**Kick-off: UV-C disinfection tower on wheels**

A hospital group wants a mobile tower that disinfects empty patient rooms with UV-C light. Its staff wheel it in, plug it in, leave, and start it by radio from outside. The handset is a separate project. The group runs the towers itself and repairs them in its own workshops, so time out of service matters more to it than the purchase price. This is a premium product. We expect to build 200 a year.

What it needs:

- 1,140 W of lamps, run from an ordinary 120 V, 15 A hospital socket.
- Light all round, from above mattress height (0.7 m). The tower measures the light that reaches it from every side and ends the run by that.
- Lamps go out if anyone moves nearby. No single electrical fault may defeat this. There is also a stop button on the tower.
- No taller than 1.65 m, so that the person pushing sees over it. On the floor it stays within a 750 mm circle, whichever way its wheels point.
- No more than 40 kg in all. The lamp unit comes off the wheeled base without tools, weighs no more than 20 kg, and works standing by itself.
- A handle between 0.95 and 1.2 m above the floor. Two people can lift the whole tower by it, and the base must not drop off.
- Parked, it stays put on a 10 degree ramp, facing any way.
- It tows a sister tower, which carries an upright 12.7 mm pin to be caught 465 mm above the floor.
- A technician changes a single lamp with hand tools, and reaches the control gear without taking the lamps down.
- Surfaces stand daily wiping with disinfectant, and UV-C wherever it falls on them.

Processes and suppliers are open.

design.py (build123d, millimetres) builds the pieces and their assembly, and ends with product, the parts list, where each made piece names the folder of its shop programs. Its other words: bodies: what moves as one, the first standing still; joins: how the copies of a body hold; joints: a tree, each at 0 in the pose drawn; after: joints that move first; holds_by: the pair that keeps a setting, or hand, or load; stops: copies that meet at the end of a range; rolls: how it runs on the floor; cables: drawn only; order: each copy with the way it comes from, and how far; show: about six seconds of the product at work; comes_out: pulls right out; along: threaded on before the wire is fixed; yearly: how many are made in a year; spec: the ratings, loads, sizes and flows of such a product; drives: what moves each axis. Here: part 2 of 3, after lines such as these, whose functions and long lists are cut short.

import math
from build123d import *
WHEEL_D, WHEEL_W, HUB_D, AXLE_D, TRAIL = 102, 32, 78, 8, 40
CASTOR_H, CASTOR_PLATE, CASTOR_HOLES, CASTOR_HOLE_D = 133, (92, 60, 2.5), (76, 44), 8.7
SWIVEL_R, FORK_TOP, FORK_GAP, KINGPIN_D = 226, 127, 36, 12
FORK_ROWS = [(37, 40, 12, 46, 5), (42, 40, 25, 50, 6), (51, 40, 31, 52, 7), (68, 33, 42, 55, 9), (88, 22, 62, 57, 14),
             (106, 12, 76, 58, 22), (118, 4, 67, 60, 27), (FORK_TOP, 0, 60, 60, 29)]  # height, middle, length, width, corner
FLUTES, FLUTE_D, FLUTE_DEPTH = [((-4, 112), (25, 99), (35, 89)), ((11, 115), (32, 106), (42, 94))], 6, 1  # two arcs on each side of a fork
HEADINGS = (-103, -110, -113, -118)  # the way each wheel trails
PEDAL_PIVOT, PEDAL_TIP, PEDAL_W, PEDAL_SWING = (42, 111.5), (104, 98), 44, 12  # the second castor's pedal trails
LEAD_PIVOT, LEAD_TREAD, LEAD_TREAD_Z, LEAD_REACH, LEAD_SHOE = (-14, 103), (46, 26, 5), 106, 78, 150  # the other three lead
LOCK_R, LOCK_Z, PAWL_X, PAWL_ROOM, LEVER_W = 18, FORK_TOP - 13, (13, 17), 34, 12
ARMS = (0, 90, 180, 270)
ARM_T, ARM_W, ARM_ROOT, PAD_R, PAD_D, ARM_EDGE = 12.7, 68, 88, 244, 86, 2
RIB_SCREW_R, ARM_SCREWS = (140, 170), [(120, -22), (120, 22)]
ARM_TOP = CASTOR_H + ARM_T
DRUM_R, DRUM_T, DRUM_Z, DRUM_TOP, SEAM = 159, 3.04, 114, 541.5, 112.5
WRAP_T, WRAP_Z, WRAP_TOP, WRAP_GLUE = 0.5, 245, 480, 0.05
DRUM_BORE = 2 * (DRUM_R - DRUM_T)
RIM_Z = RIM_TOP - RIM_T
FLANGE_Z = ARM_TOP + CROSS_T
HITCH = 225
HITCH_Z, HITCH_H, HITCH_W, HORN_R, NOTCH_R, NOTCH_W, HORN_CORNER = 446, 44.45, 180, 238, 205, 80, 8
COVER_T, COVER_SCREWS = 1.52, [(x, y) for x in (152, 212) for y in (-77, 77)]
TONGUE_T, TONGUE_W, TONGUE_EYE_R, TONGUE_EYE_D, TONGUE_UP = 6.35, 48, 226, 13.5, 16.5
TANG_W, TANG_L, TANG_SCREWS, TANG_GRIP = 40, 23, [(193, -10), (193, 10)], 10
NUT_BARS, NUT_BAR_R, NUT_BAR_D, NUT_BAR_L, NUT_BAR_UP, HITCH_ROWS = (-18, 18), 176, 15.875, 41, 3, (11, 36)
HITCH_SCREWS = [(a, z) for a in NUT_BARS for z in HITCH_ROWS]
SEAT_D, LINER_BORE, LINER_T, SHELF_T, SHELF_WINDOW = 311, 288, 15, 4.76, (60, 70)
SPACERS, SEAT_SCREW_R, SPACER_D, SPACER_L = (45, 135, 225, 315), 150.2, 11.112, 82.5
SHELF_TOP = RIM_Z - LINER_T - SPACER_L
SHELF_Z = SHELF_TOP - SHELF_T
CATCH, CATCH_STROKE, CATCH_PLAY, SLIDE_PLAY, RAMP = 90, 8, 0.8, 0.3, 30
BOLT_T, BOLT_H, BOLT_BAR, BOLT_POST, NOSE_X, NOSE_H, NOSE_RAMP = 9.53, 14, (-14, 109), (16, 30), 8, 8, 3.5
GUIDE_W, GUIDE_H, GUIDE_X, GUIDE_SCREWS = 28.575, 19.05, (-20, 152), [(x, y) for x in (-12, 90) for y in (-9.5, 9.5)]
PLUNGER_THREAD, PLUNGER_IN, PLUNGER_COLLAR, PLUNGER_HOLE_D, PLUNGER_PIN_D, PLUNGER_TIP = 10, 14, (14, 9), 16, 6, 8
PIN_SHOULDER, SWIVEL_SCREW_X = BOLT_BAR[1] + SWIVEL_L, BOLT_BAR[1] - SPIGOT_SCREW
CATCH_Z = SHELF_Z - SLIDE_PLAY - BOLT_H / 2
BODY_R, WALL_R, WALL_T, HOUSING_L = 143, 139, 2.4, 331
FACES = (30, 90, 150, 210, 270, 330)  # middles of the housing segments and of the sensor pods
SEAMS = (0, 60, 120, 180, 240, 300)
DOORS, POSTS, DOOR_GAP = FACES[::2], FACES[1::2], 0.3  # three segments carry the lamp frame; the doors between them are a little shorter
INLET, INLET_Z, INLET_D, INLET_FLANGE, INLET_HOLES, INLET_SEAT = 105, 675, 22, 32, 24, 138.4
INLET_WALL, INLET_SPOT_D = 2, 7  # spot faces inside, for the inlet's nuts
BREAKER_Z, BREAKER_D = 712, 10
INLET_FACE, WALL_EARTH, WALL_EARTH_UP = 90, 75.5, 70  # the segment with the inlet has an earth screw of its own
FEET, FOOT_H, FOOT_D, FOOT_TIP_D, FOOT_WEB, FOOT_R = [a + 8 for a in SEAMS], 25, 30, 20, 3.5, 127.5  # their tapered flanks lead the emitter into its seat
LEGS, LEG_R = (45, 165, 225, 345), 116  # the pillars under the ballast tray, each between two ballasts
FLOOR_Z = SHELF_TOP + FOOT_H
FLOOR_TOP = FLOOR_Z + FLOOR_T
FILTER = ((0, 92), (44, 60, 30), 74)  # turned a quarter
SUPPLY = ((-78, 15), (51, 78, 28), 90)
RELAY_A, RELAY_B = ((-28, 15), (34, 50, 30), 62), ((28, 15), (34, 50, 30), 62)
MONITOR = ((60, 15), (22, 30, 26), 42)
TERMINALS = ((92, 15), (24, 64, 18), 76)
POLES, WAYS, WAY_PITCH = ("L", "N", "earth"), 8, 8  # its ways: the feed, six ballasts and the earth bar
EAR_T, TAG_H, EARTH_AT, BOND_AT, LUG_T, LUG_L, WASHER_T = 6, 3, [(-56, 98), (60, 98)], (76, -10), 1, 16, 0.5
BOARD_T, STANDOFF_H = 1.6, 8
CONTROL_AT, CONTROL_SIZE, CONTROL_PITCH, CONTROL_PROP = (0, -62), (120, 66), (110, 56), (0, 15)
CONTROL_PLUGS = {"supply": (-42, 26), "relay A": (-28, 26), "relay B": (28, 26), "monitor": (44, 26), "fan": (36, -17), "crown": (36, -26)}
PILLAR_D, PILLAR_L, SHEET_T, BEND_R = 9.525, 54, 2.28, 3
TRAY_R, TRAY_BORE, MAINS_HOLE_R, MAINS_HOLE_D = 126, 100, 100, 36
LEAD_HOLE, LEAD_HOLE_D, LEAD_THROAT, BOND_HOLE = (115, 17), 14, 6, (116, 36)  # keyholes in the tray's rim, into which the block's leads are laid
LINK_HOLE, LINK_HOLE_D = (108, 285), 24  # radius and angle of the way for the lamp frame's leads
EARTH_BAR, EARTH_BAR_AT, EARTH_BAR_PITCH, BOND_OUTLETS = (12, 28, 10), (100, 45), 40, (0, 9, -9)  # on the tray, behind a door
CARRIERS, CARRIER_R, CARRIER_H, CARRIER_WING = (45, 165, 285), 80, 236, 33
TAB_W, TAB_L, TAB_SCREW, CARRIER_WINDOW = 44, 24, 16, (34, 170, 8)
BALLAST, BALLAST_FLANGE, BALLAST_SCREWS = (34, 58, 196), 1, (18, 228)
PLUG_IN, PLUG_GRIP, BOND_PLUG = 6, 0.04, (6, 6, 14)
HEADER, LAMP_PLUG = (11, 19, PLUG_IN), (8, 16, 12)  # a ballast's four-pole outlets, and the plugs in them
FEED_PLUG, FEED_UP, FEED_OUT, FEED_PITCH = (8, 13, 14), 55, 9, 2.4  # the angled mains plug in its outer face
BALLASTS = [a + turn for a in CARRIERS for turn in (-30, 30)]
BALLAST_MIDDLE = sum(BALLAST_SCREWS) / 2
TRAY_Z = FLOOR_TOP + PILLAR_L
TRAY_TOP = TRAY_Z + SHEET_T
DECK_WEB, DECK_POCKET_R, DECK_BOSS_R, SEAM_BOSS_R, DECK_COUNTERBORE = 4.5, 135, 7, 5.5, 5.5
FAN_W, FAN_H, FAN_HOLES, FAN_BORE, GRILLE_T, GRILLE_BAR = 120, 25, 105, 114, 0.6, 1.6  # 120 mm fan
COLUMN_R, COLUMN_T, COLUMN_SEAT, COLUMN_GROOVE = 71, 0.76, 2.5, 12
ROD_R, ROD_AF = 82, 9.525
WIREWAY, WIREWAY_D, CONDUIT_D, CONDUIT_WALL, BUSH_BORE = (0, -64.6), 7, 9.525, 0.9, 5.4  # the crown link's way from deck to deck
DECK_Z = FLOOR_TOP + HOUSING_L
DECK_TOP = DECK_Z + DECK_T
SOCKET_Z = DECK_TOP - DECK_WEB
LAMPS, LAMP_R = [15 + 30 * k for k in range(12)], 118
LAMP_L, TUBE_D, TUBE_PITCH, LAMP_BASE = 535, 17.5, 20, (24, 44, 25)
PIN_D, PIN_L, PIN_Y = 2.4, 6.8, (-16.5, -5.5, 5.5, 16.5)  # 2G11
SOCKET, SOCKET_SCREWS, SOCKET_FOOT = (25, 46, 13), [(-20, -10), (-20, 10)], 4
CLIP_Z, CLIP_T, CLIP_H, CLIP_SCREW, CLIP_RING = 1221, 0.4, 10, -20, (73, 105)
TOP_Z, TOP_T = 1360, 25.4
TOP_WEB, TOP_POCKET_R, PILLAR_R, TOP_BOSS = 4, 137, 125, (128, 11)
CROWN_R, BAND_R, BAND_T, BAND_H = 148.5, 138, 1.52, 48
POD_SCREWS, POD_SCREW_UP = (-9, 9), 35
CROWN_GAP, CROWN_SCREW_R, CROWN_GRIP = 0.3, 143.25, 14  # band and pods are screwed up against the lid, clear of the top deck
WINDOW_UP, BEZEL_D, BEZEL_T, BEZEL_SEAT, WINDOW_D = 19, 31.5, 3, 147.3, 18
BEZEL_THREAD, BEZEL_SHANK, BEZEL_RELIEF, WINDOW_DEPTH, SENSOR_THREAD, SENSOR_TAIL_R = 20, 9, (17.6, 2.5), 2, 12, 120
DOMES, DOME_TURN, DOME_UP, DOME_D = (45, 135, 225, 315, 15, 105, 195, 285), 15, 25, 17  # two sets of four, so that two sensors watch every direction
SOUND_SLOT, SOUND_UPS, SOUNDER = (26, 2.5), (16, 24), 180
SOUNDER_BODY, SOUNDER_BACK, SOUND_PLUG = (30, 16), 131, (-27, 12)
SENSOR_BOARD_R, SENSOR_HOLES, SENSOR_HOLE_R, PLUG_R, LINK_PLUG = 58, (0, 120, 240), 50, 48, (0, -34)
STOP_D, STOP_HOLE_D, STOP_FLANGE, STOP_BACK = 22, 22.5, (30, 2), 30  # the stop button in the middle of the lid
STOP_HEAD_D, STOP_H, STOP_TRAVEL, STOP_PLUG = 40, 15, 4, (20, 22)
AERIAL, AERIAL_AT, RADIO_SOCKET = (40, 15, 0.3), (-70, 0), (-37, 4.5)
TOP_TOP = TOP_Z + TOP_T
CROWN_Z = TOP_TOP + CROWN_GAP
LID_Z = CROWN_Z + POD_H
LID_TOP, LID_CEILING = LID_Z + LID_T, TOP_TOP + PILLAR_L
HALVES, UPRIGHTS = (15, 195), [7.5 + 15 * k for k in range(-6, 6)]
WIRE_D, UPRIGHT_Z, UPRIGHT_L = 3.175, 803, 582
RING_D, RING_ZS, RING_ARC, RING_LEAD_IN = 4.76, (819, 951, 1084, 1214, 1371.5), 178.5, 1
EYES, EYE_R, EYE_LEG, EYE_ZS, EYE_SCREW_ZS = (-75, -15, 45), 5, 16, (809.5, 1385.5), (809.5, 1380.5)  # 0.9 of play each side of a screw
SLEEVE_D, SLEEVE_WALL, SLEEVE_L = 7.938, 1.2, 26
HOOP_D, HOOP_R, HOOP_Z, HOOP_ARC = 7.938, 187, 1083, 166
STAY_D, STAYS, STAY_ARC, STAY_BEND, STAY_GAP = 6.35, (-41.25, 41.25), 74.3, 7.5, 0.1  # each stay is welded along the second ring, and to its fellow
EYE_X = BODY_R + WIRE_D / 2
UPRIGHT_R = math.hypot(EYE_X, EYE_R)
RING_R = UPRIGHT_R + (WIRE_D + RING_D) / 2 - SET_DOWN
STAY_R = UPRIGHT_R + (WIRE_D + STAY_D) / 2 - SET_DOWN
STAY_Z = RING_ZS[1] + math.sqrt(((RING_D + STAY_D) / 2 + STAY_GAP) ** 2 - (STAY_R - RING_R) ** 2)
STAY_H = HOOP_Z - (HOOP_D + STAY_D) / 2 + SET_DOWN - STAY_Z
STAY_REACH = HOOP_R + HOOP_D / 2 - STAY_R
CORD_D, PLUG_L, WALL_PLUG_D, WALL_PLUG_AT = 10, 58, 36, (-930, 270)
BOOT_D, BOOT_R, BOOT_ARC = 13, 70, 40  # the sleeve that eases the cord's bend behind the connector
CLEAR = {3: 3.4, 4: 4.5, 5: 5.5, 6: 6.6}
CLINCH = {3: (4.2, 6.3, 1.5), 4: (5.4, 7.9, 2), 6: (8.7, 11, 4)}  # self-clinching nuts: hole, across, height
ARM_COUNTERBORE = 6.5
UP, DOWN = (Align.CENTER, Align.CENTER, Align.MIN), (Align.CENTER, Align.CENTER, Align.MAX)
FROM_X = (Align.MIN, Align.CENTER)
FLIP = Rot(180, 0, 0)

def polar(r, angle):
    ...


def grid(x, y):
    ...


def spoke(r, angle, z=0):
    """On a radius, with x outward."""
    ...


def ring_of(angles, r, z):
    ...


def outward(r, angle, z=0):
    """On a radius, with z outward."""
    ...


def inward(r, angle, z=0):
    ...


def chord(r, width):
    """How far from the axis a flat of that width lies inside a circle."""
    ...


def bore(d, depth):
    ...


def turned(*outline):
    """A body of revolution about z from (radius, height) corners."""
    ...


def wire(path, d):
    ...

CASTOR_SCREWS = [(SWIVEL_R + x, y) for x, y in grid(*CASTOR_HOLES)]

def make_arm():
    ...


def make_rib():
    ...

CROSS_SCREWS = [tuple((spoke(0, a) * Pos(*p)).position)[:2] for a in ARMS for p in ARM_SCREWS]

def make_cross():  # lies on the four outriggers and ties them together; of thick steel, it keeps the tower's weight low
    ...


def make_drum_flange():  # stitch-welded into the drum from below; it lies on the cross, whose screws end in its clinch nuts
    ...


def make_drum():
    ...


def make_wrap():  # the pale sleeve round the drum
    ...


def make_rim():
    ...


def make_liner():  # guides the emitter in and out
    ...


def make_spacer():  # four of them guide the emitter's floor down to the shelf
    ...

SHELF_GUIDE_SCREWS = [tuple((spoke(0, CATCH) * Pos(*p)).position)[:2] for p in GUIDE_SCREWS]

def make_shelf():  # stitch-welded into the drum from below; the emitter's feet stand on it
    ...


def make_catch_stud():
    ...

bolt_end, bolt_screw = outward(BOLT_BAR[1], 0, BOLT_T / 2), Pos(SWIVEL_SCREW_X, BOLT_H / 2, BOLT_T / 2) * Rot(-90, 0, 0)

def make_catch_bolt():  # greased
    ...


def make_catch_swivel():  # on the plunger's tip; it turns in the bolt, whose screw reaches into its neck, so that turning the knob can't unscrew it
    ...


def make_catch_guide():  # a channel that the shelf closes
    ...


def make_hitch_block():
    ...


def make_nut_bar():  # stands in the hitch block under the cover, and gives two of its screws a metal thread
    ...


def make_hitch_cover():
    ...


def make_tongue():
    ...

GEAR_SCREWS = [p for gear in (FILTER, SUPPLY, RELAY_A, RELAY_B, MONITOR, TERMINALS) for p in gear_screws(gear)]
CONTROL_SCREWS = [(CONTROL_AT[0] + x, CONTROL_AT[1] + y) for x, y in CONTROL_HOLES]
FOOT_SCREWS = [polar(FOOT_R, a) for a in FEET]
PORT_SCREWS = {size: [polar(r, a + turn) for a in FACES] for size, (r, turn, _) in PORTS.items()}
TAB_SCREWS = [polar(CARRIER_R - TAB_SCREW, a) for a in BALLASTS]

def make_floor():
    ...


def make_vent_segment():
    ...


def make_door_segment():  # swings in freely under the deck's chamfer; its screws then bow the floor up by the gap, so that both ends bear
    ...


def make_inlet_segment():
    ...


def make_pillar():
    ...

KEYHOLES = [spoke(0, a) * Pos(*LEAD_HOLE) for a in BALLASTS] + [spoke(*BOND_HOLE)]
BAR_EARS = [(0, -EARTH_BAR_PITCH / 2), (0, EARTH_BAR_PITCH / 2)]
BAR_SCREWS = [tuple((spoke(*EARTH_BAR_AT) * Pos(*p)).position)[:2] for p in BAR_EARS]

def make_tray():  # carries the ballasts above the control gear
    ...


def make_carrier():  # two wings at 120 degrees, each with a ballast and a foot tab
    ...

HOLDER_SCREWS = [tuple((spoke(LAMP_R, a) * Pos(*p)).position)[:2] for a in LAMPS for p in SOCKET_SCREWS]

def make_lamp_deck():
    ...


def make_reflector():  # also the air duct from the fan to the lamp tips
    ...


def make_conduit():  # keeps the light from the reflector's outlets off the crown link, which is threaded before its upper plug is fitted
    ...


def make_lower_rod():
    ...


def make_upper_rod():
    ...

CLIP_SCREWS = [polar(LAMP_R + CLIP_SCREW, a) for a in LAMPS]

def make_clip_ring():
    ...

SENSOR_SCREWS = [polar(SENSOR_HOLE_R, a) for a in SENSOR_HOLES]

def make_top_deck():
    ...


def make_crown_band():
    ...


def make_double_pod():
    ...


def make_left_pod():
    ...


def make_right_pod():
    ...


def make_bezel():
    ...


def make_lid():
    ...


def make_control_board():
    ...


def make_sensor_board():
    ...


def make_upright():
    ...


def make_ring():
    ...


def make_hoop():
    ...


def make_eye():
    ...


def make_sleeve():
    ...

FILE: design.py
def make_stay():
    """Follows the guard, rises at both ends and reaches out under the hoop."""
    def at(side, out, along, z):
        return (spoke(STAY_R, side * STAY_ARC / 2) * Pos(out, side * along, z)).position

    with BuildLine() as path:
        ThreePointArc(at(-1, 0, 0, 0), (STAY_R, 0, 0), at(1, 0, 0, 0))
        for side in (-1, 1):
            foot, knee = at(side, 0, STAY_BEND, STAY_BEND), at(side, 0, STAY_BEND, STAY_H - STAY_BEND)
            arm = at(side, STAY_BEND, STAY_BEND, STAY_H)
            TangentArc(foot, at(side, 0, 0, 0), tangent=(0, 0, -1))
            Line(foot, knee)
            TangentArc(knee, arm, tangent=(0, 0, 1))
            Line(arm, at(side, STAY_REACH, STAY_BEND, STAY_H))
    return wire(path.wire(), STAY_D)


# ---------------------------------------------------------------- bought parts

def screw(size, length, head):
    """A socket screw; head is its outline from the rim of the bearing face."""
    tip, top = 0.12 * size, head[-1][1]
    with BuildPart() as part:
        add(turned((0, -length), (size / 2 - tip, -length), (size / 2, tip - length), (size / 2, 0), *head, (0, top)))
        with BuildSketch(Plane.XY.offset(top)):
            RegularPolygon(0.31 * size, 6, major_radius=False)
        extrude(amount=-0.55 * top, mode=Mode.SUBTRACT)
    return part.part


def make_button_screw(size, length):  # ISO 7380
    r, h = {3: 5.7, 4: 7.6, 5: 9.5, 6: 10.5}[size] / 2, 0.55 * size
    return screw(size, length, [(r, 0), (r, 0.15 * h), (0.9 * r, 0.4 * h), (0.7 * r, 0.75 * h), (0.42 * r, h)])


def make_cap_screw(size, length):  # ISO 4762
    r = {3: 5.5, 4: 7, 5: 8.5, 6: 10}[size] / 2
    return screw(size, length, [(r, 0), (r, 0.9 * size), (0.9 * r, size)])


def make_flanged_screw():  # ISO 7380-2, M6 x 10
    return screw(6, 10, [(6.8, 0), (6.8, 1.2), (5, 1.2), (4.2, 2.4), (2.5, 3.3)])


def make_guard_screw():  # ISO 7380, M5 x 12, with a captive washer
    return screw(5, 11, [(6.5, 0), (6.5, 1), (4.75, 1), (4.3, 2.1), (3.3, 3.1), (2.1, 3.75)])


def make_nut(size, flats, height, collar=0):  # collar: the height of a nylon insert
    with BuildPart() as nut:
        with BuildSketch():
            RegularPolygon(flats / 2, 6, major_radius=False)
        extrude(amount=height)
        Cylinder(0.47 * flats, height + collar, align=UP)
        Hole(size / 2)
    return nut.part


def make_clinch_nut(size):
    hole, across, height = CLINCH[size]
    return turned((size / 2, -0.9), (hole / 2, -0.9), (hole / 2, 0), (across / 2, 0), (across / 2, height), (size / 2, height))


def make_stud(size, length):  # DIN 976
    r = size / 2
    return turned((0, -length), (r - 0.6, -length), (r, 0.6 - length), (r, -0.6), (r - 0.6, 0), (0, 0))


def make_toothed_washer():  # DIN 6797 A 4.3
    with BuildPart() as washer:
        with BuildSketch():
            Circle(3.2)
            with PolarLocations(3.3, 8):
                Rectangle(1.3, 1.3)
            Circle(4.3 / 2, mode=Mode.SUBTRACT)
        extrude(amount=WASHER_T)
    return washer.part


def make_grommet(hole):  # for the tray
    r = hole / 2
    return turned((r - 2, -2), (r - 0.5, -2), (r + 0.8, 0), (r, 0), (r, SHEET_T), (r + 2, SHEET_T), (r + 1, SHEET_T + 2), (r - 2, SHEET_T + 2))


def make_split_grommet():  # its slit faces the keyhole's throat
    with BuildPart() as grommet:
        add(make_grommet(LEAD_HOLE_D))
        Box(LEAD_HOLE_D, 0.4, LEAD_HOLE_D, align=(Align.MIN, Align.CENTER, Align.CENTER), mode=Mode.SUBTRACT)
    return grommet.part


def make_bush():  # lines the crown link's way through a deck; its barb is the conduit's spigot
    r, inner, grip = WIREWAY_D / 2 - 0.05, BUSH_BORE / 2, DECK_WEB - COLUMN_SEAT
    return turned((inner, -grip - 4), (r - 0.15, -grip - 4), (r + 0.35, -grip), (r, -grip), (r, 0), (r + 1, 0), (r + 1, 1), (inner, 1))


def make_standoff():  # M3, male below and female above
    with BuildPart() as standoff:
        with BuildSketch():
            RegularPolygon(5.5 / 2, 6, major_radius=False)
        extrude(amount=STANDOFF_H)
        Cylinder(1.5, 5, align=DOWN)
        with Locations((0, 0, STANDOFF_H)):
            bore(3, 6)
    return standoff.part


def make_castor_plate():
    length, width, thick = CASTOR_PLATE
    with BuildPart() as plate:
        with BuildSketch(Plane.XY.offset(CASTOR_H)):
            RectangleRounded(length, width, 8)
            with Locations(*grid(*CASTOR_HOLES)):
                Circle(CASTOR_HOLE_D / 2, mode=Mode.SUBTRACT)
        extrude(amount=-thick)
        add(turned((0, LOCK_Z), (LOCK_R, LOCK_Z), (LOCK_R, FORK_TOP - 10), (KINGPIN_D / 2, FORK_TOP - 10), (KINGPIN_D / 2, FORK_TOP),
                   (26, FORK_TOP), (28, CASTOR_H - thick), (0, CASTOR_H - thick)))
    return plate.part


def fork_side(z):
    """Half the fork's width at that height."""
    (z0, _, _, w0, _), (z1, _, _, w1, _) = next(rows for rows in zip(FORK_ROWS, FORK_ROWS[1:]) if z <= rows[1][0])
    return (w0 + (w1 - w0) * (z - z0) / (z1 - z0)) / 2


def flute(arc, side):
    with BuildLine() as path:
        ThreePointArc(*[(x, side * (fork_side(z) + FLUTE_D / 2 - FLUTE_DEPTH), z) for x, z in arc])
    return wire(path.wire(), FLUTE_D)


def make_fork(trailing=False):
    px, pz = PEDAL_PIVOT if trailing else LEAD_PIVOT
    flutes = [flute(arc, side) for arc in FLUTES for side in (-1, 1)]
    with BuildPart() as fork:
        for z, x, length, width, corner in FORK_ROWS:
            with BuildSketch(Plane.XY.offset(z)):
                with Locations((x, 0)):
                    RectangleRounded(length, width, corner)
        loft()
        add(flutes, mode=Mode.SUBTRACT)
        Box(200, FORK_GAP, WHEEL_D + 4, align=UP, mode=Mode.SUBTRACT)
        with Locations((TRAIL, 0, WHEEL_D / 2)):
            Cylinder(AXLE_D / 2, FORK_GAP + 4, rotation=(90, 0, 0))
        with Locations((0, 0, FORK_TOP)):
            bore(KINGPIN_D + 0.1, 11)
        with Locations((0, 0, FORK_TOP - 9.9)):
            bore(2 * LOCK_R + 1, 4)
        with Locations((px, 0, pz)):
            if trailing:
                Box(18, LEVER_W + 0.4, 30, mode=Mode.SUBTRACT)
                Box(30, LEVER_W + 0.4, 30, align=(Align.MIN, Align.CENTER, Align.CENTER), mode=Mode.SUBTRACT)
            else:
                Cylinder(5, FORK_GAP + 1, rotation=(90, 0, 0))
        with Locations((px, 0, LOCK_Z + 1)):
            Box(2 * PAWL_ROOM, LEVER_W + 0.4, 20, align=DOWN, mode=Mode.SUBTRACT)
        with Locations((px, 0, pz)):
            Cylinder(2, 16, rotation=(90, 0, 0))
    return fork.part


def released(pivot, swing, *corners):
    """Where these corners of a pressed pedal lie when it is up."""
    return [tuple((Vector(c) - Vector(pivot)).rotate(Axis.Z, swing) + Vector(pivot))[:2] for c in corners]


def pawl(pivot, swing):
    """The arm of a pedal that locks the swivel; the toggle that keeps the pedal down is left off."""
    px, pz = pivot
    near, far = sorted(PAWL_X, key=lambda x: abs(x - px))
    with BuildSketch() as arm:
        Polygon(*released(pivot, swing, (px, pz - 5), (far, LOCK_Z - 8), (far, LOCK_Z), (near, LOCK_Z), (near, LOCK_Z - 2), (px, pz + 2)), align=None)
    return arm.sketch


def make_pedal():
    (px, pz), (tx, tz) = PEDAL_PIVOT, PEDAL_TIP
    grip = Vector(TRAIL - px, WHEEL_D / 2 - pz) + Vector(*polar(WHEEL_D / 2, 52))
    shoe = grip.rotate(Axis.Z, PEDAL_SWING) + Vector(px, pz)
    with BuildPart() as pedal:
        with BuildSketch(Plane.XZ):
            Polygon((58, 106), (shoe.X, shoe.Y), (shoe.X + 8, shoe.Y + 2), (tx - 3, tz - 4), (tx, tz), (tx - 2, tz + 3), (58, 113), align=None)
        extrude(amount=PEDAL_W / 2, both=True)
        with BuildSketch(Plane.XZ):
            Polygon((px, pz - 5), (60, 106.5), (60, 112), (px, pz + 5), align=None)
            add(pawl(PEDAL_PIVOT, PEDAL_SWING))
            with Locations(PEDAL_PIVOT):
                Circle(5)
                Circle(2.05, mode=Mode.SUBTRACT)
        extrude(amount=LEVER_W / 2, both=True)
    return pedal.part


def make_leading_pedal():  # on the side of the fork that faces away from the wheel's trail
    (px, pz), (length, width, thick) = LEAD_PIVOT, LEAD_TREAD
    root = length - LEAD_REACH - width / 2
    grip, way = Vector(TRAIL, WHEEL_D / 2) + Vector(polar(WHEEL_D / 2, LEAD_SHOE)), Vector(polar(4, LEAD_SHOE + 90))
    shoe = released(LEAD_PIVOT, -PEDAL_SWING, grip + way - Vector(5, 0), grip + way, grip - way)
    with BuildPart() as pedal:
        with BuildSketch(Plane.XY.offset(LEAD_TREAD_Z)):
            with Locations((-LEAD_REACH, 0)):
                SlotOverall(length, width, align=FROM_X)
        extrude(amount=thick)
        with BuildSketch(Plane.XZ):
            Polygon((px, pz - 5), (px, LEAD_TREAD_Z + thick), (root, LEAD_TREAD_Z + thick), (root, LEAD_TREAD_Z), align=None)
            Polygon((px - 5, pz), *shoe, (px + 5, pz), align=None)
            add(pawl(LEAD_PIVOT, -PEDAL_SWING))
            with Locations(LEAD_PIVOT):
                Circle(5)
                Circle(2.05, mode=Mode.SUBTRACT)
        extrude(amount=LEVER_W / 2, both=True)
    return pedal.part


def make_hub():
    side = [(AXLE_D / 2 + 0.05, FORK_GAP / 2 - 0.2), (14, FORK_GAP / 2 - 0.2), (34, WHEEL_W / 2 - 0.5), (35, WHEEL_W / 2 - 2.5),
            (36.5, WHEEL_W / 2), (HUB_D / 2, WHEEL_W / 2), (HUB_D / 2, 4), (HUB_D / 2 + 3, 4)]
    return turned(*[(r, -z) for r, z in side], *side[::-1])


def make_tyre():
    with BuildPart() as tyre:
        Cylinder(WHEEL_D / 2, WHEEL_W)
        fillet(tyre.edges().filter_by(GeomType.CIRCLE), 10)
        Hole(HUB_D / 2)
        Cylinder(HUB_D / 2 + 3, 8, mode=Mode.SUBTRACT)
    return tyre.part


KNOB_SEAT, KNOB_NECK_R = PLUNGER_COLLAR[1] + 6, 7


def make_catch_body():  # index plunger, M10 x 1; it has no rest position, so that the knob can't be left drawn
    collar_d, collar = PLUNGER_COLLAR
    with BuildPart() as body:
        with BuildSketch(Plane.XY.offset(collar)):
            RegularPolygon(collar_d / 2, 6, major_radius=False)
        extrude(amount=KNOB_SEAT - collar)
        Cylinder(collar_d / 2, collar, align=UP)
        Cylinder(PLUNGER_THREAD / 2, PLUNGER_IN, align=DOWN)
        Hole(PLUNGER_PIN_D / 2 + 0.05)
        with Locations((0, 0, CATCH_STROKE + 2)):
            bore(PLUNGER_PIN_D + 2.2, CATCH_STROKE + 2)
    return body.part


def make_catch_pin():  # its threaded tip screws into the swivel
    r, shoulder, knob = PLUNGER_PIN_D / 2, PIN_SHOULDER - GUIDE_X[1], KNOB_SEAT
    return turned((0, shoulder - PLUNGER_TIP), (2.5, shoulder - PLUNGER_TIP), (2.5, shoulder), (r, shoulder), (r, 0), (r + 1, 0), (r + 1, 2), (r, 2),
                  (r, knob), (KNOB_NECK_R, knob), (KNOB_NECK_R, knob + 7), (12.5, knob + 10), (12.5, knob + 15), (10, knob + 17), (0, knob + 17))


def make_foot():
    return turned((2.25, 0), (2.25, -FOOT_WEB), (5, -FOOT_WEB), (5, -FOOT_H), (FOOT_TIP_D / 2, -FOOT_H), (FOOT_D / 2, 0))


# Terminals on top of each piece of gear, from its middle
TAGS = {FILTER: {"L in": (6, 24), "N in": (-6, 24), "L out": (6, -24), "N out": (-6, -24), "L supply": (16, -12), "N supply": (-16, -12)},
        SUPPLY: {"L": (-8, 28), "N": (8, 28), "out": (8, -28)},
        RELAY_A: {"in": (-8, 18), "out": (8, 6), "coil": (0, -18)},
        MONITOR: {"in": (0, 10), "out": (0, 1), "signal": (0, -9)},
        TERMINALS: {(pole, way): (WAY_PITCH * (row - 1), WAY_PITCH * ((WAYS - 1) / 2 - way)) for row, pole in enumerate(POLES) for way in range(WAYS)}}
TAGS[RELAY_B] = TAGS[RELAY_A]


def make_gear(gear):  # a cased unit with two tapped feet and its terminals
    _, (width, length, height), pitch = gear
    with BuildPart() as case:
        with BuildSketch():
            SlotCenterToCenter(pitch, 10, rotation=90)
            with Locations((0, -pitch / 2), (0, pitch / 2)):
                Circle(4 / 2, mode=Mode.SUBTRACT)
        extrude(amount=EAR_T)
        with BuildSketch():
            RectangleRounded(width, length, 2)
        extrude(amount=height)
        with Locations(*[(x, y, height) for x, y in TAGS[gear].values()]):
            Box(6, 6, TAG_H, align=UP)
    return case.part


def make_lug():  # crimped ring terminal
    with BuildPart() as lug:
        with BuildSketch():
            with Locations((LUG_L / 2, 0)):
                SlotCenterToCenter(LUG_L, 8)
            Circle(4.3 / 2, mode=Mode.SUBTRACT)
        extrude(amount=LUG_T)
        with Locations((LUG_L, 0, 0)):
            Cylinder(4, 8, align=UP)
    return lug.part


BALLAST_OUT = [(20, y, BALLAST_MIDDLE + BALLAST[2] / 2) for y in (-16, 16)]
BALLAST_IN = outward(BALLAST[0] - PLUG_IN, 0, FEED_UP) * Pos(0, LEAD_HOLE[1])
BAR_OUT = [Pos(0, y, EARTH_BAR[2] - PLUG_IN) for y in BOND_OUTLETS]


def plug_section(size, more=0):
    """One bevelled corner keys it."""
    with BuildSketch() as section:
        Rectangle(size[0] + more, size[1] + more)
        chamfer(section.vertices().group_by(Axis.X)[0].sort_by(Axis.Y)[0], 2.5)
    return section.sketch


def make_plug(size):
    with BuildPart() as housing:
        extrude(plug_section(size), size[2])
        chamfer(housing.edges().group_by(Axis.Z)[0], 0.5)
    return housing.part


def plug_seat(size):
    return extrude(plug_section(size, -PLUG_GRIP), PLUG_IN)


def make_earth_bar():  # its outlets take the leads from the terminal block, the inlet segment and the lamp deck
    outlet = plug_seat(BOND_PLUG)
    with BuildPart() as bar:
        with BuildSketch():
            SlotCenterToCenter(EARTH_BAR_PITCH, 10, rotation=90)
            with Locations(*BAR_EARS):
                Circle(4 / 2, mode=Mode.SUBTRACT)
        extrude(amount=EAR_T)
        Box(*EARTH_BAR, align=UP)
        with Locations(*BAR_OUT):
            add(outlet, mode=Mode.SUBTRACT)
    return bar.part


def make_ballast():
    deep, wide, long = BALLAST
    outlet, feed = plug_seat(LAMP_PLUG), plug_seat(FEED_PLUG)
    with BuildPart() as ballast:
        with BuildSketch(Plane.YZ):
            with Locations((0, BALLAST_MIDDLE)):
                RectangleRounded(wide, long + 24, 3)
            with Locations(*[(0, z) for z in BALLAST_SCREWS]):
                Circle(CLEAR[4] / 2, mode=Mode.SUBTRACT)
        extrude(amount=BALLAST_FLANGE)
        with Locations((deep / 2, 0, BALLAST_MIDDLE)):
            Box(deep, wide, long)
        with Locations(*BALLAST_OUT):
            Box(*HEADER, align=UP)
            add(outlet, mode=Mode.SUBTRACT)
        with Locations(BALLAST_IN):
            add(feed, mode=Mode.SUBTRACT)
    return ballast.part


FAN_HUB = 21


def make_fan_frame():
    with BuildPart() as frame:
        with BuildSketch():
            RectangleRounded(FAN_W, FAN_W, 6)
            Circle(FAN_BORE / 2 + 1, mode=Mode.SUBTRACT)
            with Locations(*grid(FAN_HOLES, FAN_HOLES)):
                Circle(CLEAR[4] / 2, mode=Mode.SUBTRACT)
        extrude(amount=-FAN_H)
        for angle in (45, 135):
            Box(FAN_W, 5, 2.5, rotation=(0, 0, angle), align=DOWN)
        add(turned((0, 0), (0, -21), (5, -21), (5, -19), (4, -19), (4, -16), (17, -16), (17, -2.5), (FAN_HUB, -2.5), (FAN_HUB, 0)))  # stator and bearing tube
    return frame.part


def make_fan_rotor():
    with BuildPart() as blade:
        for r, width, pitch in ((FAN_HUB - 1.5, 16, 55), (FAN_BORE / 2 - 3, 32, 28)):
            with BuildSketch(Plane.YZ.offset(r)):
                with Locations((0, -14)):
                    Rectangle(width, 1.4, rotation=pitch)
        loft()
    with BuildPart() as rotor:
        add(turned((0, -21.2), (5.2, -21.2), (5.2, -18.9), (4.05, -18.9), (4.05, -16.1), (17.5, -16.1), (17.5, -3.5), (FAN_HUB, -3.5), (FAN_HUB, -24), (0, -24)))
        with PolarLocations(0, 7):
            add(blade.part)
    return rotor.part


def make_fan_guard():
    with BuildPart() as guard:
        with BuildSketch():
            for r in range(FAN_BORE // 2, 8, -8):
                Circle(r)
                Circle(r - GRILLE_BAR, mode=Mode.SUBTRACT)
            for angle in (-45, 45):
                Rectangle(math.hypot(FAN_HOLES, FAN_HOLES), 2 * GRILLE_BAR, rotation=angle)
            with Locations(*grid(FAN_HOLES, FAN_HOLES)):
                Circle(CLEAR[4] / 2 + GRILLE_BAR)
                Circle(CLEAR[4] / 2, mode=Mode.SUBTRACT)
        extrude(amount=-GRILLE_T)
    return guard.part


def make_socket():  # 2G11 lamp holder
    with BuildPart() as socket:
        with BuildSketch():
            with Locations((-16, 0)):
                RectangleRounded(18, 30, 3)
            with Locations(*SOCKET_SCREWS):
                Circle(CLEAR[3] / 2, mode=Mode.SUBTRACT)
        extrude(amount=-SOCKET_FOOT)
        with BuildSketch():
            RectangleRounded(*SOCKET[:2], 5)
        extrude(amount=-SOCKET[2])
        with Locations(*[(0, y) for y in PIN_Y]):
            bore(PIN_D, PIN_L + 1)
    return socket.part


def make_lamp_base():
    with BuildPart() as base:
        with BuildSketch():
            RectangleRounded(*LAMP_BASE[:2], 7)
        extrude(amount=LAMP_BASE[2])
        with Locations(*[(0, y) for y in PIN_Y]):
            Cylinder(PIN_D / 2, PIN_L, align=DOWN)
    return base.part


def make_lamp_tube():
    with BuildPart() as glass:
        with Locations(*[(0, s * TUBE_PITCH / 2, LAMP_BASE[2]) for s in (-1, 1)]):
            Cylinder(TUBE_D / 2, LAMP_L - LAMP_BASE[2], align=UP)
        fillet(glass.edges().group_by(Axis.Z)[-1], 5)
        with Locations((0, 0, LAMP_L - 20)):
            Cylinder(4.5, TUBE_PITCH, rotation=(90, 0, 0))
    return glass.part


def make_clip():
    with BuildPart() as clip:
        with BuildSketch():
            SlotCenterToCenter(TUBE_PITCH, TUBE_D + 2 * CLIP_T, rotation=90)
            SlotCenterToCenter(TUBE_PITCH, TUBE_D, rotation=90, mode=Mode.SUBTRACT)
            with Locations((4.5, 0)):
                Rectangle(10, 50, align=FROM_X, mode=Mode.SUBTRACT)
        extrude(amount=CLIP_H)
        with BuildSketch():
            with Locations((CLIP_SCREW - 5, 0)):
                Rectangle(5 - CLIP_SCREW - TUBE_D / 2, 12, align=FROM_X)
            with Locations((CLIP_SCREW, 0)):
                Circle(CLEAR[3] / 2, mode=Mode.SUBTRACT)
        extrude(amount=CLIP_T)
    return clip.part


def make_uv_sensor():  # quartz window in a threaded probe
    tail = SENSOR_TAIL_R - BEZEL_SEAT - BEZEL_T + WINDOW_DEPTH
    return turned((0, tail), (SENSOR_THREAD / 2, tail), (SENSOR_THREAD / 2, 0), (WINDOW_D / 2 - 0.3, 0), (WINDOW_D / 2 - 0.3, 1.6), (5, 1.6), (4.6, 1), (0, 1))


def make_motion_sensor():
    with BuildPart() as sensor:
        with BuildSketch(Plane.XZ):
            with BuildLine():
                Polyline((0, 5), (0, SENSOR_TAIL_R - CROWN_R), (SENSOR_THREAD / 2, SENSOR_TAIL_R - CROWN_R), (SENSOR_THREAD / 2, 0), (DOME_D / 2, 0), (DOME_D / 2, 1))
                TangentArc((0, 5), (DOME_D / 2, 1), tangent=(1, 0))
            make_face()
        revolve(axis=Axis.Z)
    return sensor.part


def make_sounder():  # its self-adhesive gasket follows the band
    width, height = SOUNDER_BODY
    with BuildPart() as sounder:
        with BuildSketch(Plane.YZ.offset(SOUNDER_BACK)):
            RectangleRounded(width, height, 3)
        extrude(amount=BAND_R - SOUNDER_BACK)
        Cylinder(BAND_R - BAND_T - 0.03, 2 * height, rotation=(0, 0, 90), mode=Mode.INTERSECT)
        with BuildSketch(Plane.YZ.offset(BAND_R)):
            RectangleRounded(width - 4, height - 4, 2)
        extrude(amount=-4, mode=Mode.SUBTRACT)
    return sounder.part


def make_stop_body():
    (flange_d, flange), r = STOP_FLANGE, STOP_D / 2
    return turned((0, -STOP_BACK), (r - 1, -STOP_BACK), (r - 1, -16), (r, -15), (r, 0), (flange_d / 2, 0), (flange_d / 2, flange), (7.1, flange),
                  (7.1, 0), (8.2, 0), (8.2, -STOP_TRAVEL - 8), (0, -STOP_TRAVEL - 8))


def make_stop_head():
    r, under = STOP_HEAD_D / 2, STOP_FLANGE[1] + STOP_TRAVEL + 1
    with BuildPart() as head:
        add(turned((0, -8), (8.1, -8), (8.1, 0), (7, 0), (7, under), (r, under), (r, STOP_H), (0, STOP_H)))
        fillet(head.edges().group_by(Axis.Z)[-1], 5)
    return head.part


def make_aerial():
    with BuildPart() as foil:
        Box(*AERIAL, rotation=(0, 0, 90), align=DOWN)
    return foil.part


INLET_BACK, BREAKER_BACK = 20, 26


def make_inlet():  # circular three-pole inlet with a square flange
    with BuildPart() as inlet:
        with BuildSketch():
            RectangleRounded(INLET_FLANGE, INLET_FLANGE, 4.5)
            with Locations(*grid(INLET_HOLES, INLET_HOLES)):
                Circle(CLEAR[3] / 2, mode=Mode.SUBTRACT)
        extrude(amount=3)
        Cylinder(INLET_D / 2, INLET_BACK, align=DOWN)
        Cylinder(INLET_D / 2, 14, align=UP)
    return inlet.part


boot_end = Pos(BOOT_R, 0, PLUG_L) * Rot(0, BOOT_ARC, 0) * Pos(-BOOT_R, 0, 0)


def make_cord_plug():  # coupling ring, body, a cable clamp with two screw ears, and the sleeve in it
    with BuildLine() as path:
        TangentArc((0, 0, PLUG_L), boot_end.position, tangent=(0, 0, 1))
    boot = wire(path.wire(), BOOT_D)
    with BuildPart() as plug:
        add(turned((INLET_D / 2, 5.5), (14, 5.5), (14, 19), (11, 20), (11, 25), (12.5, 26), (12.5, 43), (8, 45), (8, 48), (9, 48), (9, 55),
                   (7, 55), (7, PLUG_L), (0, PLUG_L), (0, 14), (INLET_D / 2, 14)))
        with BuildSketch(Plane.XY.offset(48)):
            RectangleRounded(24, 10, 3)
        extrude(amount=7)
        with Locations(outward(10, 140, 39)):  # the body's locking screw
            Cylinder(2.5, 3.5, align=UP)
        add(boot)
    return plug.part


def make_breaker():
    with BuildPart() as breaker:
        with Locations((0, 0, chord(WALL_R - WALL_T, 14) - WALL_R)):
            Box(26, 14, BREAKER_BACK, align=DOWN)
            Cylinder(BREAKER_D / 2, 8, align=UP)
        Cylinder(3.5, 9, align=UP)
    return breaker.part


def make_breaker_nut():
    return turned((BREAKER_D / 2, 0), (6.5, 0), (6.5, 3), (BREAKER_D / 2, 3))


def make_wall_plug():  # NEMA 5-15P, hospital grade
    with BuildPart() as plug:
        add(turned((0, 0), (9, 0), (WALL_PLUG_D / 2, 22), (WALL_PLUG_D / 2, 52), (0, 52)))
        with Locations((3, -6.35, 52), (3, 6.35, 52)):
            Box(6.35, 1.5, 16, align=UP)
        with Locations((-8.9, 0, 52)):
            Cylinder(2.4, 20, align=UP)
    return plug.part


# ---------------------------------------------------------------- where the copies stand

def each(frames, *places):
    return [frame * place for frame in frames for place in places]


def spots(points, z, turn=Location()):
    return [Pos(x, y, z) * turn for x, y in points]


def gear_place(gear):
    return Pos(*gear[0], FLOOR_TOP) * Rot(0, 0, 90 if gear is FILTER else 0)


arms = ring_of(ARMS, 0, CASTOR_H)
castor_plates = ring_of(ARMS, SWIVEL_R, 0)
forks = [Pos(*polar(SWIVEL_R, a)) * Rot(0, 0, heading) for a, heading in zip(ARMS, HEADINGS)]
wheels = each(forks, Pos(TRAIL, 0, WHEEL_D / 2) * Rot(90, 0, 0))
LEADING, TRAILING = (0, 2, 3), 1  # castors, by the side of their pedal
hitch = spoke(0, HITCH, HITCH_Z)
catch, catch_bolt = outward(GUIDE_X[1], CATCH, CATCH_Z), spoke(0, CATCH, CATCH_Z) * Pos(0, BOLT_T / 2) * Rot(90, 0, 0)
inlet = outward(INLET_SEAT, INLET, INLET_Z)
breaker = outward(WALL_R, INLET, BREAKER_Z)
ballasts = ring_of(BALLASTS, CARRIER_R, TRAY_TOP)
lamps = ring_of(LAMPS, LAMP_R, SOCKET_Z)
wall_earth = inward(chord(WALL_R - WALL_T, 8), WALL_EARTH, FLOOR_TOP + WALL_EARTH_UP)
earth_seats = [*spots(EARTH_AT, FLOOR_TOP, Rot(0, 0, -90)), Pos(*BOND_AT, SOCKET_Z) * Rot(0, 0, -80) * FLIP, wall_earth]
lugs = each(earth_seats, Pos(0, 0, WASHER_T))  # the toothed washer lies under each lug, and bites the bare metal
lamp_plugs, feed_plugs = each(ballasts, *[Pos(*p) for p in BALLAST_OUT]), each(ballasts, BALLAST_IN)
earth_bar = spoke(*EARTH_BAR_AT, TRAY_TOP)
bond_plugs = each([earth_bar], *BAR_OUT)
stop = Pos(0, 0, LID_TOP)
halves = ring_of(HALVES, 0, 0)
sounder = spoke(0, SOUNDER, CROWN_Z + sum(SOUND_UPS) / 2)
wall_plug = Pos(*WALL_PLUG_AT, WALL_PLUG_D / 2) * Rot(0, -90, 0)
CONTROL_Z, SENSOR_Z = FLOOR_TOP + STANDOFF_H, TOP_Z + TOP_WEB + STANDOFF_H
VENTED = [a for a in POSTS if a != INLET_FACE]
DOUBLE_PODS = [a for a in FACES if a - DOME_TURN in DOMES and a + DOME_TURN in DOMES]
LEFT_PODS = [a for a in FACES if a - DOME_TURN in DOMES and a not in DOUBLE_PODS]
RIGHT_PODS = [a for a in FACES if a + DOME_TURN in DOMES and a not in DOUBLE_PODS]


def copies(piece, places):
    return [place * piece for place in places]


if __name__ == "__main__":
    castor_plate, hub, tyre, pillar, standoff, lug = make_castor_plate(), make_hub(), make_tyre(), make_pillar(), make_standoff(), make_lug()
    assembly = Compound(children=[
        Pos(0, 0, DRUM_Z) * make_drum(),  # Drum-1
        Pos(0, 0, WRAP_Z) * make_wrap(),  # Wrap-1
        *copies(make_arm(), arms),  # Outrigger arm
        *copies(make_rib(), each(arms, Pos(0, 0, ARM_T) * Rot(90, 0, 0))),  # Outrigger rib
        *copies(make_cap_screw(6, 16), each(arms, *[Pos(x, 0, ARM_COUNTERBORE) * FLIP for x in RIB_SCREW_R])),  # Rib screw
        Pos(0, 0, FLANGE_Z) * make_drum_flange(),  # Drum flange-1
        *copies(make_clinch_nut(6), spots(CROSS_SCREWS, FLANGE_Z + DRUM_T)),  # Flange nut
        Pos(0, 0, ARM_TOP) * make_cross(),  # Base cross-1
        *copies(make_cap_screw(6, 30), spots(CROSS_SCREWS, CASTOR_H + ARM_COUNTERBORE, FLIP)),  # Cross screw
        Pos(0, 0, SHELF_Z) * make_shelf(),  # Seat shelf-1
        *copies(make_spacer(), ring_of(SPACERS, SEAT_SCREW_R, SHELF_TOP)),  # Liner spacer
        Pos(0, 0, RIM_Z - LINER_T) * make_liner(),  # Seat liner-1
        Pos(0, 0, RIM_Z) * make_rim(),  # Drum rim-1
        *copies(make_cap_screw(5, 110), each(ring_of(SPACERS, SEAT_SCREW_R, SHELF_Z), FLIP)),  # Seat screw
        spoke(0, CATCH, SHELF_Z) * make_catch_guide(),  # Catch guide-1
        *copies(make_button_screw(4, 12), spots(SHELF_GUIDE_SCREWS, SHELF_TOP)),  # Guide screw
        catch_bolt * make_catch_bolt(),  # Catch bolt-1
        catch_bolt * bolt_end * make_catch_swivel(),  # Catch swivel-1
        catch_bolt * bolt_screw * make_button_screw(3, 5),  # Swivel screw-1
        catch * make_catch_body(),  # Catch body-1
        catch * make_catch_pin(),  # Catch pin-1
        hitch * make_hitch_block(),  # Hitch block-1
        hitch * Pos(0, 0, HITCH_H) * make_hitch_cover(),  # Hitch cover-1
        hitch * Pos(0, 0, TONGUE_UP) * make_tongue(),  # Hitch tongue-1
        *copies(make_button_screw(3, 10), each([hitch], *spots(COVER_SCREWS, HITCH_H + COVER_T))),  # Cover screw
        *copies(make_button_screw(5, 16), each([hitch], *spots(TANG_SCREWS, TONGUE_UP - TANG_GRIP, FLIP))),  # Tongue screw
        *copies(make_nut_bar(), each([hitch], *ring_of(NUT_BARS, NUT_BAR_R, NUT_BAR_UP))),  # Nut bar
        *copies(make_button_screw(6, 30), [hitch * inward(chord(DRUM_BORE / 2, 10.5), a, z) for a, z in HITCH_SCREWS]),  # Hitch screw
        *copies(castor_plate, [castor_plates[k] for k in LEADING]),  # Castor plate
        *copies(make_fork(), [forks[k] for k in LEADING]),  # Castor fork
        *copies(hub, [wheels[k] for k in LEADING]),  # Castor hub
        *copies(tyre, [wheels[k] for k in LEADING]),  # Castor tyre
        *copies(make_leading_pedal(), [forks[k] for k in LEADING]),  # Castor pedal
        castor_plates[TRAILING] * castor_plate,  # Braked castor plate-1
        forks[TRAILING] * make_fork(trailing=True),  # Braked castor fork-1
        wheels[TRAILING] * hub,  # Braked castor hub-1
        wheels[TRAILING] * tyre,  # Braked castor tyre-1
        forks[TRAILING] * make_pedal(),  # Brake pedal-1
        *copies(make_flanged_screw(), each(arms, *spots(CASTOR_SCREWS, -CASTOR_PLATE[2], FLIP))),  # Castor screw
        Pos(0, 0, FLOOR_Z) * make_floor(),  # Emitter floor-1
        Pos(0, 0, FLOOR_Z) * make_catch_stud(),  # Catch stud-1
        Pos(0, 0, FLOOR_TOP) * make_cap_screw(6, 16),  # Stud screw-1
        *copies(make_foot(), spots(FOOT_SCREWS, FLOOR_Z)),  # Foot
        *copies(make_button_screw(4, 8), spots(FOOT_SCREWS, FLOOR_Z - FOOT_WEB, FLIP)),  # Foot screw
        *copies(make_button_screw(4, 12), each(ring_of(LEGS, LEG_R, FLOOR_Z), FLIP)),  # Chassis screw
        *copies(pillar, ring_of(LEGS, LEG_R, FLOOR_TOP) + ring_of(SEAMS, PILLAR_R, TOP_TOP)),  # Pillar
        gear_place(FILTER) * make_gear(FILTER),  # Mains filter-1
        gear_place(SUPPLY) * make_gear(SUPPLY),  # Power supply-1
        *copies(make_gear(RELAY_A), [gear_place(RELAY_A), gear_place(RELAY_B)]),  # Lamp relay
        gear_place(MONITOR) * make_gear(MONITOR),  # Current monitor-1
        gear_place(TERMINALS) * make_gear(TERMINALS),  # Terminal block-1
        *copies(make_button_screw(4, 10), spots(GEAR_SCREWS, FLOOR_Z, FLIP)),  # Gear screw
        *copies(make_toothed_washer(), earth_seats),  # Toothed washer
        *copies(lug, lugs),  # Earth lug
        *copies(make_button_screw(4, 6), each(lugs[:3], Pos(0, 0, LUG_T))),  # Earth screw
        outward(WALL_R, WALL_EARTH, FLOOR_TOP + WALL_EARTH_UP) * make_button_screw(4, 12),  # Wall earth screw-1
        lugs[3] * Pos(0, 0, LUG_T) * make_nut(4, 7, 3.2, 1.8),  # Earth nut-1
        *copies(standoff, spots(CONTROL_SCREWS, CONTROL_Z, FLIP) + spots(SENSOR_SCREWS, TOP_Z + TOP_WEB)),  # Standoff
        Pos(*CONTROL_AT, CONTROL_Z) * make_control_board(),  # Control board-1
        *copies(make_nut(3, 5.5, 2.4), spots(CONTROL_SCREWS, CONTROL_Z + BOARD_T)),  # Board nut
        *copies(make_button_screw(3, 10), spots(CONTROL_SCREWS, FLOOR_Z, FLIP)),  # Standoff screw
        *copies(make_button_screw(3, 6), spots(SENSOR_SCREWS, SENSOR_Z + BOARD_T)),  # Board screw
        Pos(0, 0, TRAY_Z) * make_tray(),  # Ballast tray-1
        *copies(make_split_grommet(), each(KEYHOLES, Pos(0, 0, TRAY_Z))),  # Lead grommet
        spoke(*LINK_HOLE, TRAY_Z) * make_grommet(LINK_HOLE_D),  # Link grommet-1
        spoke(MAINS_HOLE_R, INLET, TRAY_Z) * make_grommet(MAINS_HOLE_D),  # Mains grommet-1
        *copies(make_button_screw(4, 10), ring_of(LEGS, LEG_R, TRAY_TOP)),  # Tray screw
        earth_bar * make_earth_bar(),  # Earth bar-1
        *copies(make_button_screw(4, 8), spots(BAR_SCREWS, TRAY_Z, FLIP)),  # Bar screw
        *copies(make_plug(BOND_PLUG), bond_plugs),  # Bond plug
        *copies(make_carrier(), ring_of(CARRIERS, 0, TRAY_TOP)),  # Ballast carrier
        *copies(make_clinch_nut(4), each(ballasts, Pos(-TAB_SCREW, 0, SHEET_T), *[inward(-SHEET_T, 0, z) for z in BALLAST_SCREWS])),  # Carrier nut
        *copies(make_button_screw(4, 8), spots(TAB_SCREWS, TRAY_Z, FLIP)),  # Carrier screw
        *copies(make_ballast(), ballasts),  # Ballast
        *copies(make_button_screw(4, 6), each(ballasts, *[outward(BALLAST_FLANGE, 0, z) for z in BALLAST_SCREWS])),  # Ballast screw
        *copies(make_plug(FEED_PLUG), feed_plugs),  # Feed plug
        *copies(make_plug(LAMP_PLUG), lamp_plugs),  # Lamp plug
        *copies(make_vent_segment(), ring_of(VENTED, 0, FLOOR_TOP)),  # Vent segment
        *copies(make_door_segment(), ring_of(DOORS, 0, FLOOR_TOP)),  # Door segment
        spoke(0, INLET_FACE, FLOOR_TOP) * make_inlet_segment(),  # Inlet segment-1
        *copies(make_button_screw(5, 16), spots(PORT_SCREWS[5], FLOOR_Z, FLIP)),  # Floor screw
        *copies(make_button_screw(4, 16), spots(PORT_SCREWS[4], FLOOR_Z, FLIP)),  # Lower bead screw
        inlet * make_inlet(),  # Mains inlet-1
        *copies(make_button_screw(3, 10), each([inlet], *spots(grid(INLET_HOLES, INLET_HOLES), 3))),  # Inlet screw
        *copies(make_nut(3, 5.5, 2.4, 1.6), each([inlet], *spots(grid(INLET_HOLES, INLET_HOLES), -INLET_WALL, FLIP))),  # Inlet nut
        breaker * make_breaker(),  # Breaker-1
        breaker * make_breaker_nut(),  # Breaker nut-1
        inlet * make_cord_plug(),  # Cord connector-1
        wall_plug * make_wall_plug(),  # Wall plug-1
        Pos(0, 0, DECK_Z) * make_lamp_deck(),  # Lamp deck-1
        *copies(make_cap_screw(5, 20), spots(PORT_SCREWS[5], DECK_TOP - DECK_COUNTERBORE)),  # Deck screw
        *copies(make_cap_screw(4, 20), spots(PORT_SCREWS[4], DECK_TOP - DECK_COUNTERBORE)),  # Upper bead screw
        *copies(make_socket(), lamps),  # Lamp socket

        *copies(make_button_screw(3, 8), spots(HOLDER_SCREWS, SOCKET_Z - SOCKET_FOOT, FLIP)),  # Socket screw
        Pos(0, 0, SOCKET_Z) * make_fan_frame(),  # Fan frame-1
        Pos(0, 0, SOCKET_Z) * make_fan_rotor(),  # Fan rotor-1
        Pos(0, 0, SOCKET_Z - FAN_H) * make_fan_guard(),  # Fan guard-1
        *copies(make_cap_screw(4, 30), spots(grid(FAN_HOLES, FAN_HOLES), SOCKET_Z - FAN_H - GRILLE_T, FLIP)),  # Fan screw
        *copies(make_bush(), [Pos(*WIREWAY, SOCKET_Z) * FLIP, Pos(*WIREWAY, TOP_Z + TOP_WEB)]),  # Cable bush
        Pos(*WIREWAY, DECK_TOP - COLUMN_SEAT) * make_conduit(),  # Link conduit-1
        Pos(0, 0, DECK_TOP - COLUMN_SEAT) * make_reflector(),  # Reflector-1
        *copies(make_lower_rod(), ring_of(ARMS, ROD_R, DECK_TOP)),  # Lower rod
        *copies(make_upper_rod(), ring_of(ARMS, ROD_R, CLIP_Z + SHEET_T)),  # Upper rod
        *copies(make_stud(5, 25), ring_of(ARMS, ROD_R, CLIP_Z + (SHEET_T + 25) / 2)),  # Rod stud
        *copies(make_button_screw(5, 16), each(ring_of(ARMS, ROD_R, SOCKET_Z), FLIP) + ring_of(ARMS, ROD_R, TOP_Z + TOP_WEB)),  # Rod screw
        Pos(0, 0, CLIP_Z) * make_clip_ring(),  # Clip ring-1
        *copies(make_clip(), ring_of(LAMPS, LAMP_R, CLIP_Z + SHEET_T)),  # Lamp clip
        *copies(make_clinch_nut(3), spots(CLIP_SCREWS, CLIP_Z, FLIP)),  # Clip nut
        *copies(make_button_screw(3, 5), spots(CLIP_SCREWS, CLIP_Z + SHEET_T + CLIP_T)),  # Clip screw
        *copies(make_lamp_base(), lamps),  # Lamp base
        *copies(make_lamp_tube(), lamps),  # Lamp tube
        Pos(0, 0, TOP_Z) * make_top_deck(),  # Top deck-1
        *copies(make_cap_screw(4, 35), each(ring_of(SEAMS, PILLAR_R, TOP_Z), FLIP)),  # Pillar screw
        Pos(0, 0, SENSOR_Z) * make_sensor_board(),  # Sensor board-1
        Pos(0, 0, CROWN_Z) * make_crown_band(),  # Crown band-1
        *copies(make_double_pod(), ring_of(DOUBLE_PODS, 0, CROWN_Z)),  # Double pod
        *copies(make_left_pod(), ring_of(LEFT_PODS, 0, CROWN_Z)),  # Left pod
        *copies(make_right_pod(), ring_of(RIGHT_PODS, 0, CROWN_Z)),  # Right pod
        *copies(make_button_screw(3, 8), [inward(chord(BAND_R - BAND_T, 5.7), a + turn, CROWN_Z + POD_SCREW_UP) for a in FACES for turn in POD_SCREWS]),  # Pod screw
        *copies(make_bezel(), [outward(BEZEL_SEAT, a, CROWN_Z + WINDOW_UP) for a in FACES]),  # Sensor bezel
        *copies(make_uv_sensor(), [outward(BEZEL_SEAT + BEZEL_T - WINDOW_DEPTH, a, CROWN_Z + WINDOW_UP) for a in FACES]),  # UV sensor
        *copies(make_motion_sensor(), [outward(CROWN_R, a, CROWN_Z + DOME_UP) for a in DOMES]),  # Motion sensor
        sounder * make_sounder(),  # Sounder-1
        Pos(0, 0, LID_Z) * make_lid(),  # Crown lid-1
        *copies(make_button_screw(4, 12), ring_of(SEAMS, PILLAR_R, LID_TOP)),  # Lid screw
        *copies(make_cap_screw(3, 20), ring_of(FACES, CROWN_SCREW_R, LID_Z + CROWN_GRIP)),  # Crown screw
        stop * make_stop_body(),  # Stop body-1
        stop * make_stop_head(),  # Stop head-1
        Pos(0, 0, LID_CEILING) * FLIP * make_nut(STOP_D, 26, 4),  # Stop nut-1
        Pos(*AERIAL_AT, LID_CEILING) * make_aerial(),  # Aerial-1
        *copies(make_upright(), each(halves, *ring_of(UPRIGHTS, UPRIGHT_R, UPRIGHT_Z))),  # Guard upright
        *copies(make_ring(), each(halves, *[Pos(0, 0, z) for z in RING_ZS])),  # Guard ring
        *copies(make_sleeve(), each(halves, *[Pos(0, RING_R + RING_D / 2 + SLEEVE_WALL - SLEEVE_D / 2, z) * Rot(0, 90, 0) for z in RING_ZS])),  # Ring sleeve
        *copies(make_eye(), each(halves, *each(ring_of(EYES, EYE_X, EYE_ZS[0]), FLIP), *ring_of(EYES, EYE_X, EYE_ZS[1]))),  # Guard eye
        *copies(make_stay(), each(halves, *ring_of(STAYS, 0, STAY_Z))),  # Hoop stay
        *copies(make_hoop(), each(halves, Pos(0, 0, HOOP_Z))),  # Hoop
        *copies(make_guard_screw(), each(halves, *[outward(BODY_R + WIRE_D, a, z) for z in EYE_SCREW_ZS for a in EYES])),  # Guard screw
    ])


def names(piece, numbers):
    return [f"{piece}-{k}" for k in (range(1, numbers + 1) if isinstance(numbers, int) else numbers)]


def heading(angle):
    return [*polar(1, angle), 0]


def point(place, x=0, y=0, z=0):
    return (place * Pos(x, y, z)).position


def lead(d, colour, *corners):
    """A lead of the emitter along straight runs, with bends of a little over three diameters."""
    corners, r = [Vector(c) for c in corners], 3.2 * d
    ways = [(b - a).normalized() for a, b in zip(corners, corners[1:])]
    stations = [(corners[0], ways[0])]
    for corner, before, after in zip(corners[1:], ways, ways[1:]):
        back = r * math.tan(math.radians(before.get_angle(after)) / 2)
        stations += [(corner - before * back, before), (corner + after * back, after)]
    stations.append((corners[-1], ways[-1]))
    return {"d": d, "finish": colour + " rubber", "through": [["emitter", list(p), list(way)] for p, way in stations]}


def hop(d, colour, a, b, level):
    """Rises from one terminal, crosses at that height and runs upright to the other."""
    return lead(d, colour, a, (a.X, a.Y, level), (b.X, b.Y, level), b)


def swerve(d, colour, *points):
    """Rises from one terminal to another that stands a little aside."""
    return {"d": d, "finish": colour + " rubber", "through": [["emitter", list(p), [0, 0, 1]] for p in points]}


def tag(gear, name):
    return point(gear_place(gear), *TAGS[gear][name], gear[1][2] + TAG_H)


def plug(name):
    return point(Pos(*CONTROL_AT, CONTROL_Z), *CONTROL_PLUGS[name], BOARD_T)


def drop(colour, start, end, *between):
    """From the back of the inlet or the breaker down through the tray."""
    knee = start - Vector(heading(INLET)) * 12
    return lead(CORE, colour, start, knee, (knee.X, knee.Y, TRAY_TOP + 50), *(between or [(end.X, end.Y, TRAY_TOP + 10)]), end)


CORE, LEVEL = 2.8, FLOOR_TOP + 44  # 14 AWG cores, which cross the control gear at this height
earth, chassis, bond, wall = (point(lug, LUG_L, 0, 8) for lug in lugs)
bar_feed, bar_wall, bar_deck = (point(place, z=BOND_PLUG[2]) for place in bond_plugs)
inlet_pin = {name: point(inlet, x, y, -INLET_BACK) for name, (x, y) in {"L": (-5, 4), "N": (5, -5), "earth": (5, 5)}.items()}
breaker_in, breaker_out = (point(breaker, x, y, chord(WALL_R - WALL_T, 14) - WALL_R - BREAKER_BACK) for x, y in ((8, 4), (-8, -4)))
ballast_in = [[point(place, FEED_PLUG[0] / 2, y, FEED_OUT) for y in (-FEED_PITCH, 0, FEED_PITCH)] for place in feed_plugs]
ballast_out = [point(place, z=LAMP_PLUG[2]) for place in lamp_plugs]
socket_in = [point(lamp, z=-SOCKET[2]) for lamp in lamps]
mains_hole, link_hole, bond_hole = (Vector(*polar(r, a)) for r, a in ((MAINS_HOLE_R, INLET), LINK_HOLE, BOND_HOLE))
link_plug, stop_plug, radio = (Vector(*at, SENSOR_Z + BOARD_T) for at in (LINK_PLUG, STOP_PLUG, RADIO_SOCKET))
OVER_CARRIERS, OVER_BAR = TRAY_TOP + CARRIER_H + 8, wall.Z
last_way = tag(TERMINALS, ("earth", WAYS - 1))

# Supply rails
#   120 V AC, 10.4 A: wall plug, cord, inlet, 15 A breaker, filter, relay A, relay B, current monitor, terminal block, and by keyed plugs six twin ballasts for 190 W of lamps each;
#     the neutral runs from the filter to the terminal block, the earth from the inlet to a lug of its own on the floor.
#     A second lug there feeds the block's earth row, whose other seven ways serve the ballasts and the earth bar; the lamp deck and the segment with the inlet plug into the bar.
#     The segments' ends and threads and the decks' threads and seats are masked in anodising: four screws bond each segment,
#     the rods the top deck, and six screws each half of the guard.
#   12 V DC, 2.1 A: power supply, fed from the filter, to J1 and the 5 x 20 fuse of the control board; it takes 0.8 A.
#   ARMED, 12 V 0.55 A: the 12 V rail behind the stop button's contact (J12 of the sensor board). It feeds the fan, relay B's coil and the motion sensors' contacts.
#   STILL 1 to 8: ARMED behind each motion sensor's own contact (J8 to J11 and J13 to J16), which is shut only while its sensor has power and sees nothing move.
#   QUIET, 12 V 75 mA: ARMED behind a transistor that conducts only while all eight STILL lines are high. It feeds relay A's coil alone.
#   3.3 V DC: a regulator on each board.
# Motion interlock, in two channels
#   A: motion, a pulled plug or a broken core drops QUIET and relay A, with no program involved; the control board reads QUIET and keeps it open.
#   B: the crown's controller reads each STILL line on an input of its own, and opens relay B, which does not hang on QUIET.
#   Before each cycle it takes the power off each sensor in turn (WATCH 1 to 8), and gives no permit unless that STILL line and QUIET both drop.
#   After a trip both relays stay open until the operator starts again.
# Loads and inputs
#   Lamps, 12 x 95 W: a four-core lead from each socket to a keyed plug on its ballast.
#   Fan, 12 V 0.4 A with tachometer: Q2 and J4 of the control board.
#   Relay A, 12 V 75 mA: Q1 and J2, switched by the control board. Relay B: J3; its coil returns through the crown link and Q1 of the
#     sensor board. Either relay cuts the lamps, and each controller opens its own when the other, or the radio, falls silent.
#   Current monitor: J6; it reports a dead lamp or a welded relay.
#   Six UV-C sensors: J2 to J7 of the sensor board, which carries the radio; its aerial lies under the plastic lid, above the band.
#   Sounder: Q2 and plug BZ1 there. The stop button's lamp, 12 V 20 mA, which shows that the tower is ready: Q3 and J12.
#   The control board's plugs: supply JST VH, the two coils XH (wired alike), current monitor PH, fan XH of three pins, crown link PH of seven.
#   Crown link, seven cores in the conduit: J5 of the control board to J1 of the sensor board. In its plugs QUIET lies next to ground only.
cables = [
    {"d": CORD_D, "finish": "black rubber", "through": [
        ["emitter", list(point(inlet * boot_end)), list((inlet * boot_end).z_axis.direction)], ["emitter", [-100, 263, 612], [-0.6, 0.15, -0.8]], ["base", [-213, 268, 462], [-0.6, 0, -0.8]],
        ["base", [-470, 275, 186], [-0.8, 0, -0.6]], ["base", [-780, 268, 28], [-1, 0, -0.2]], ["base", list(point(wall_plug)), [-1, 0, 0]]]},
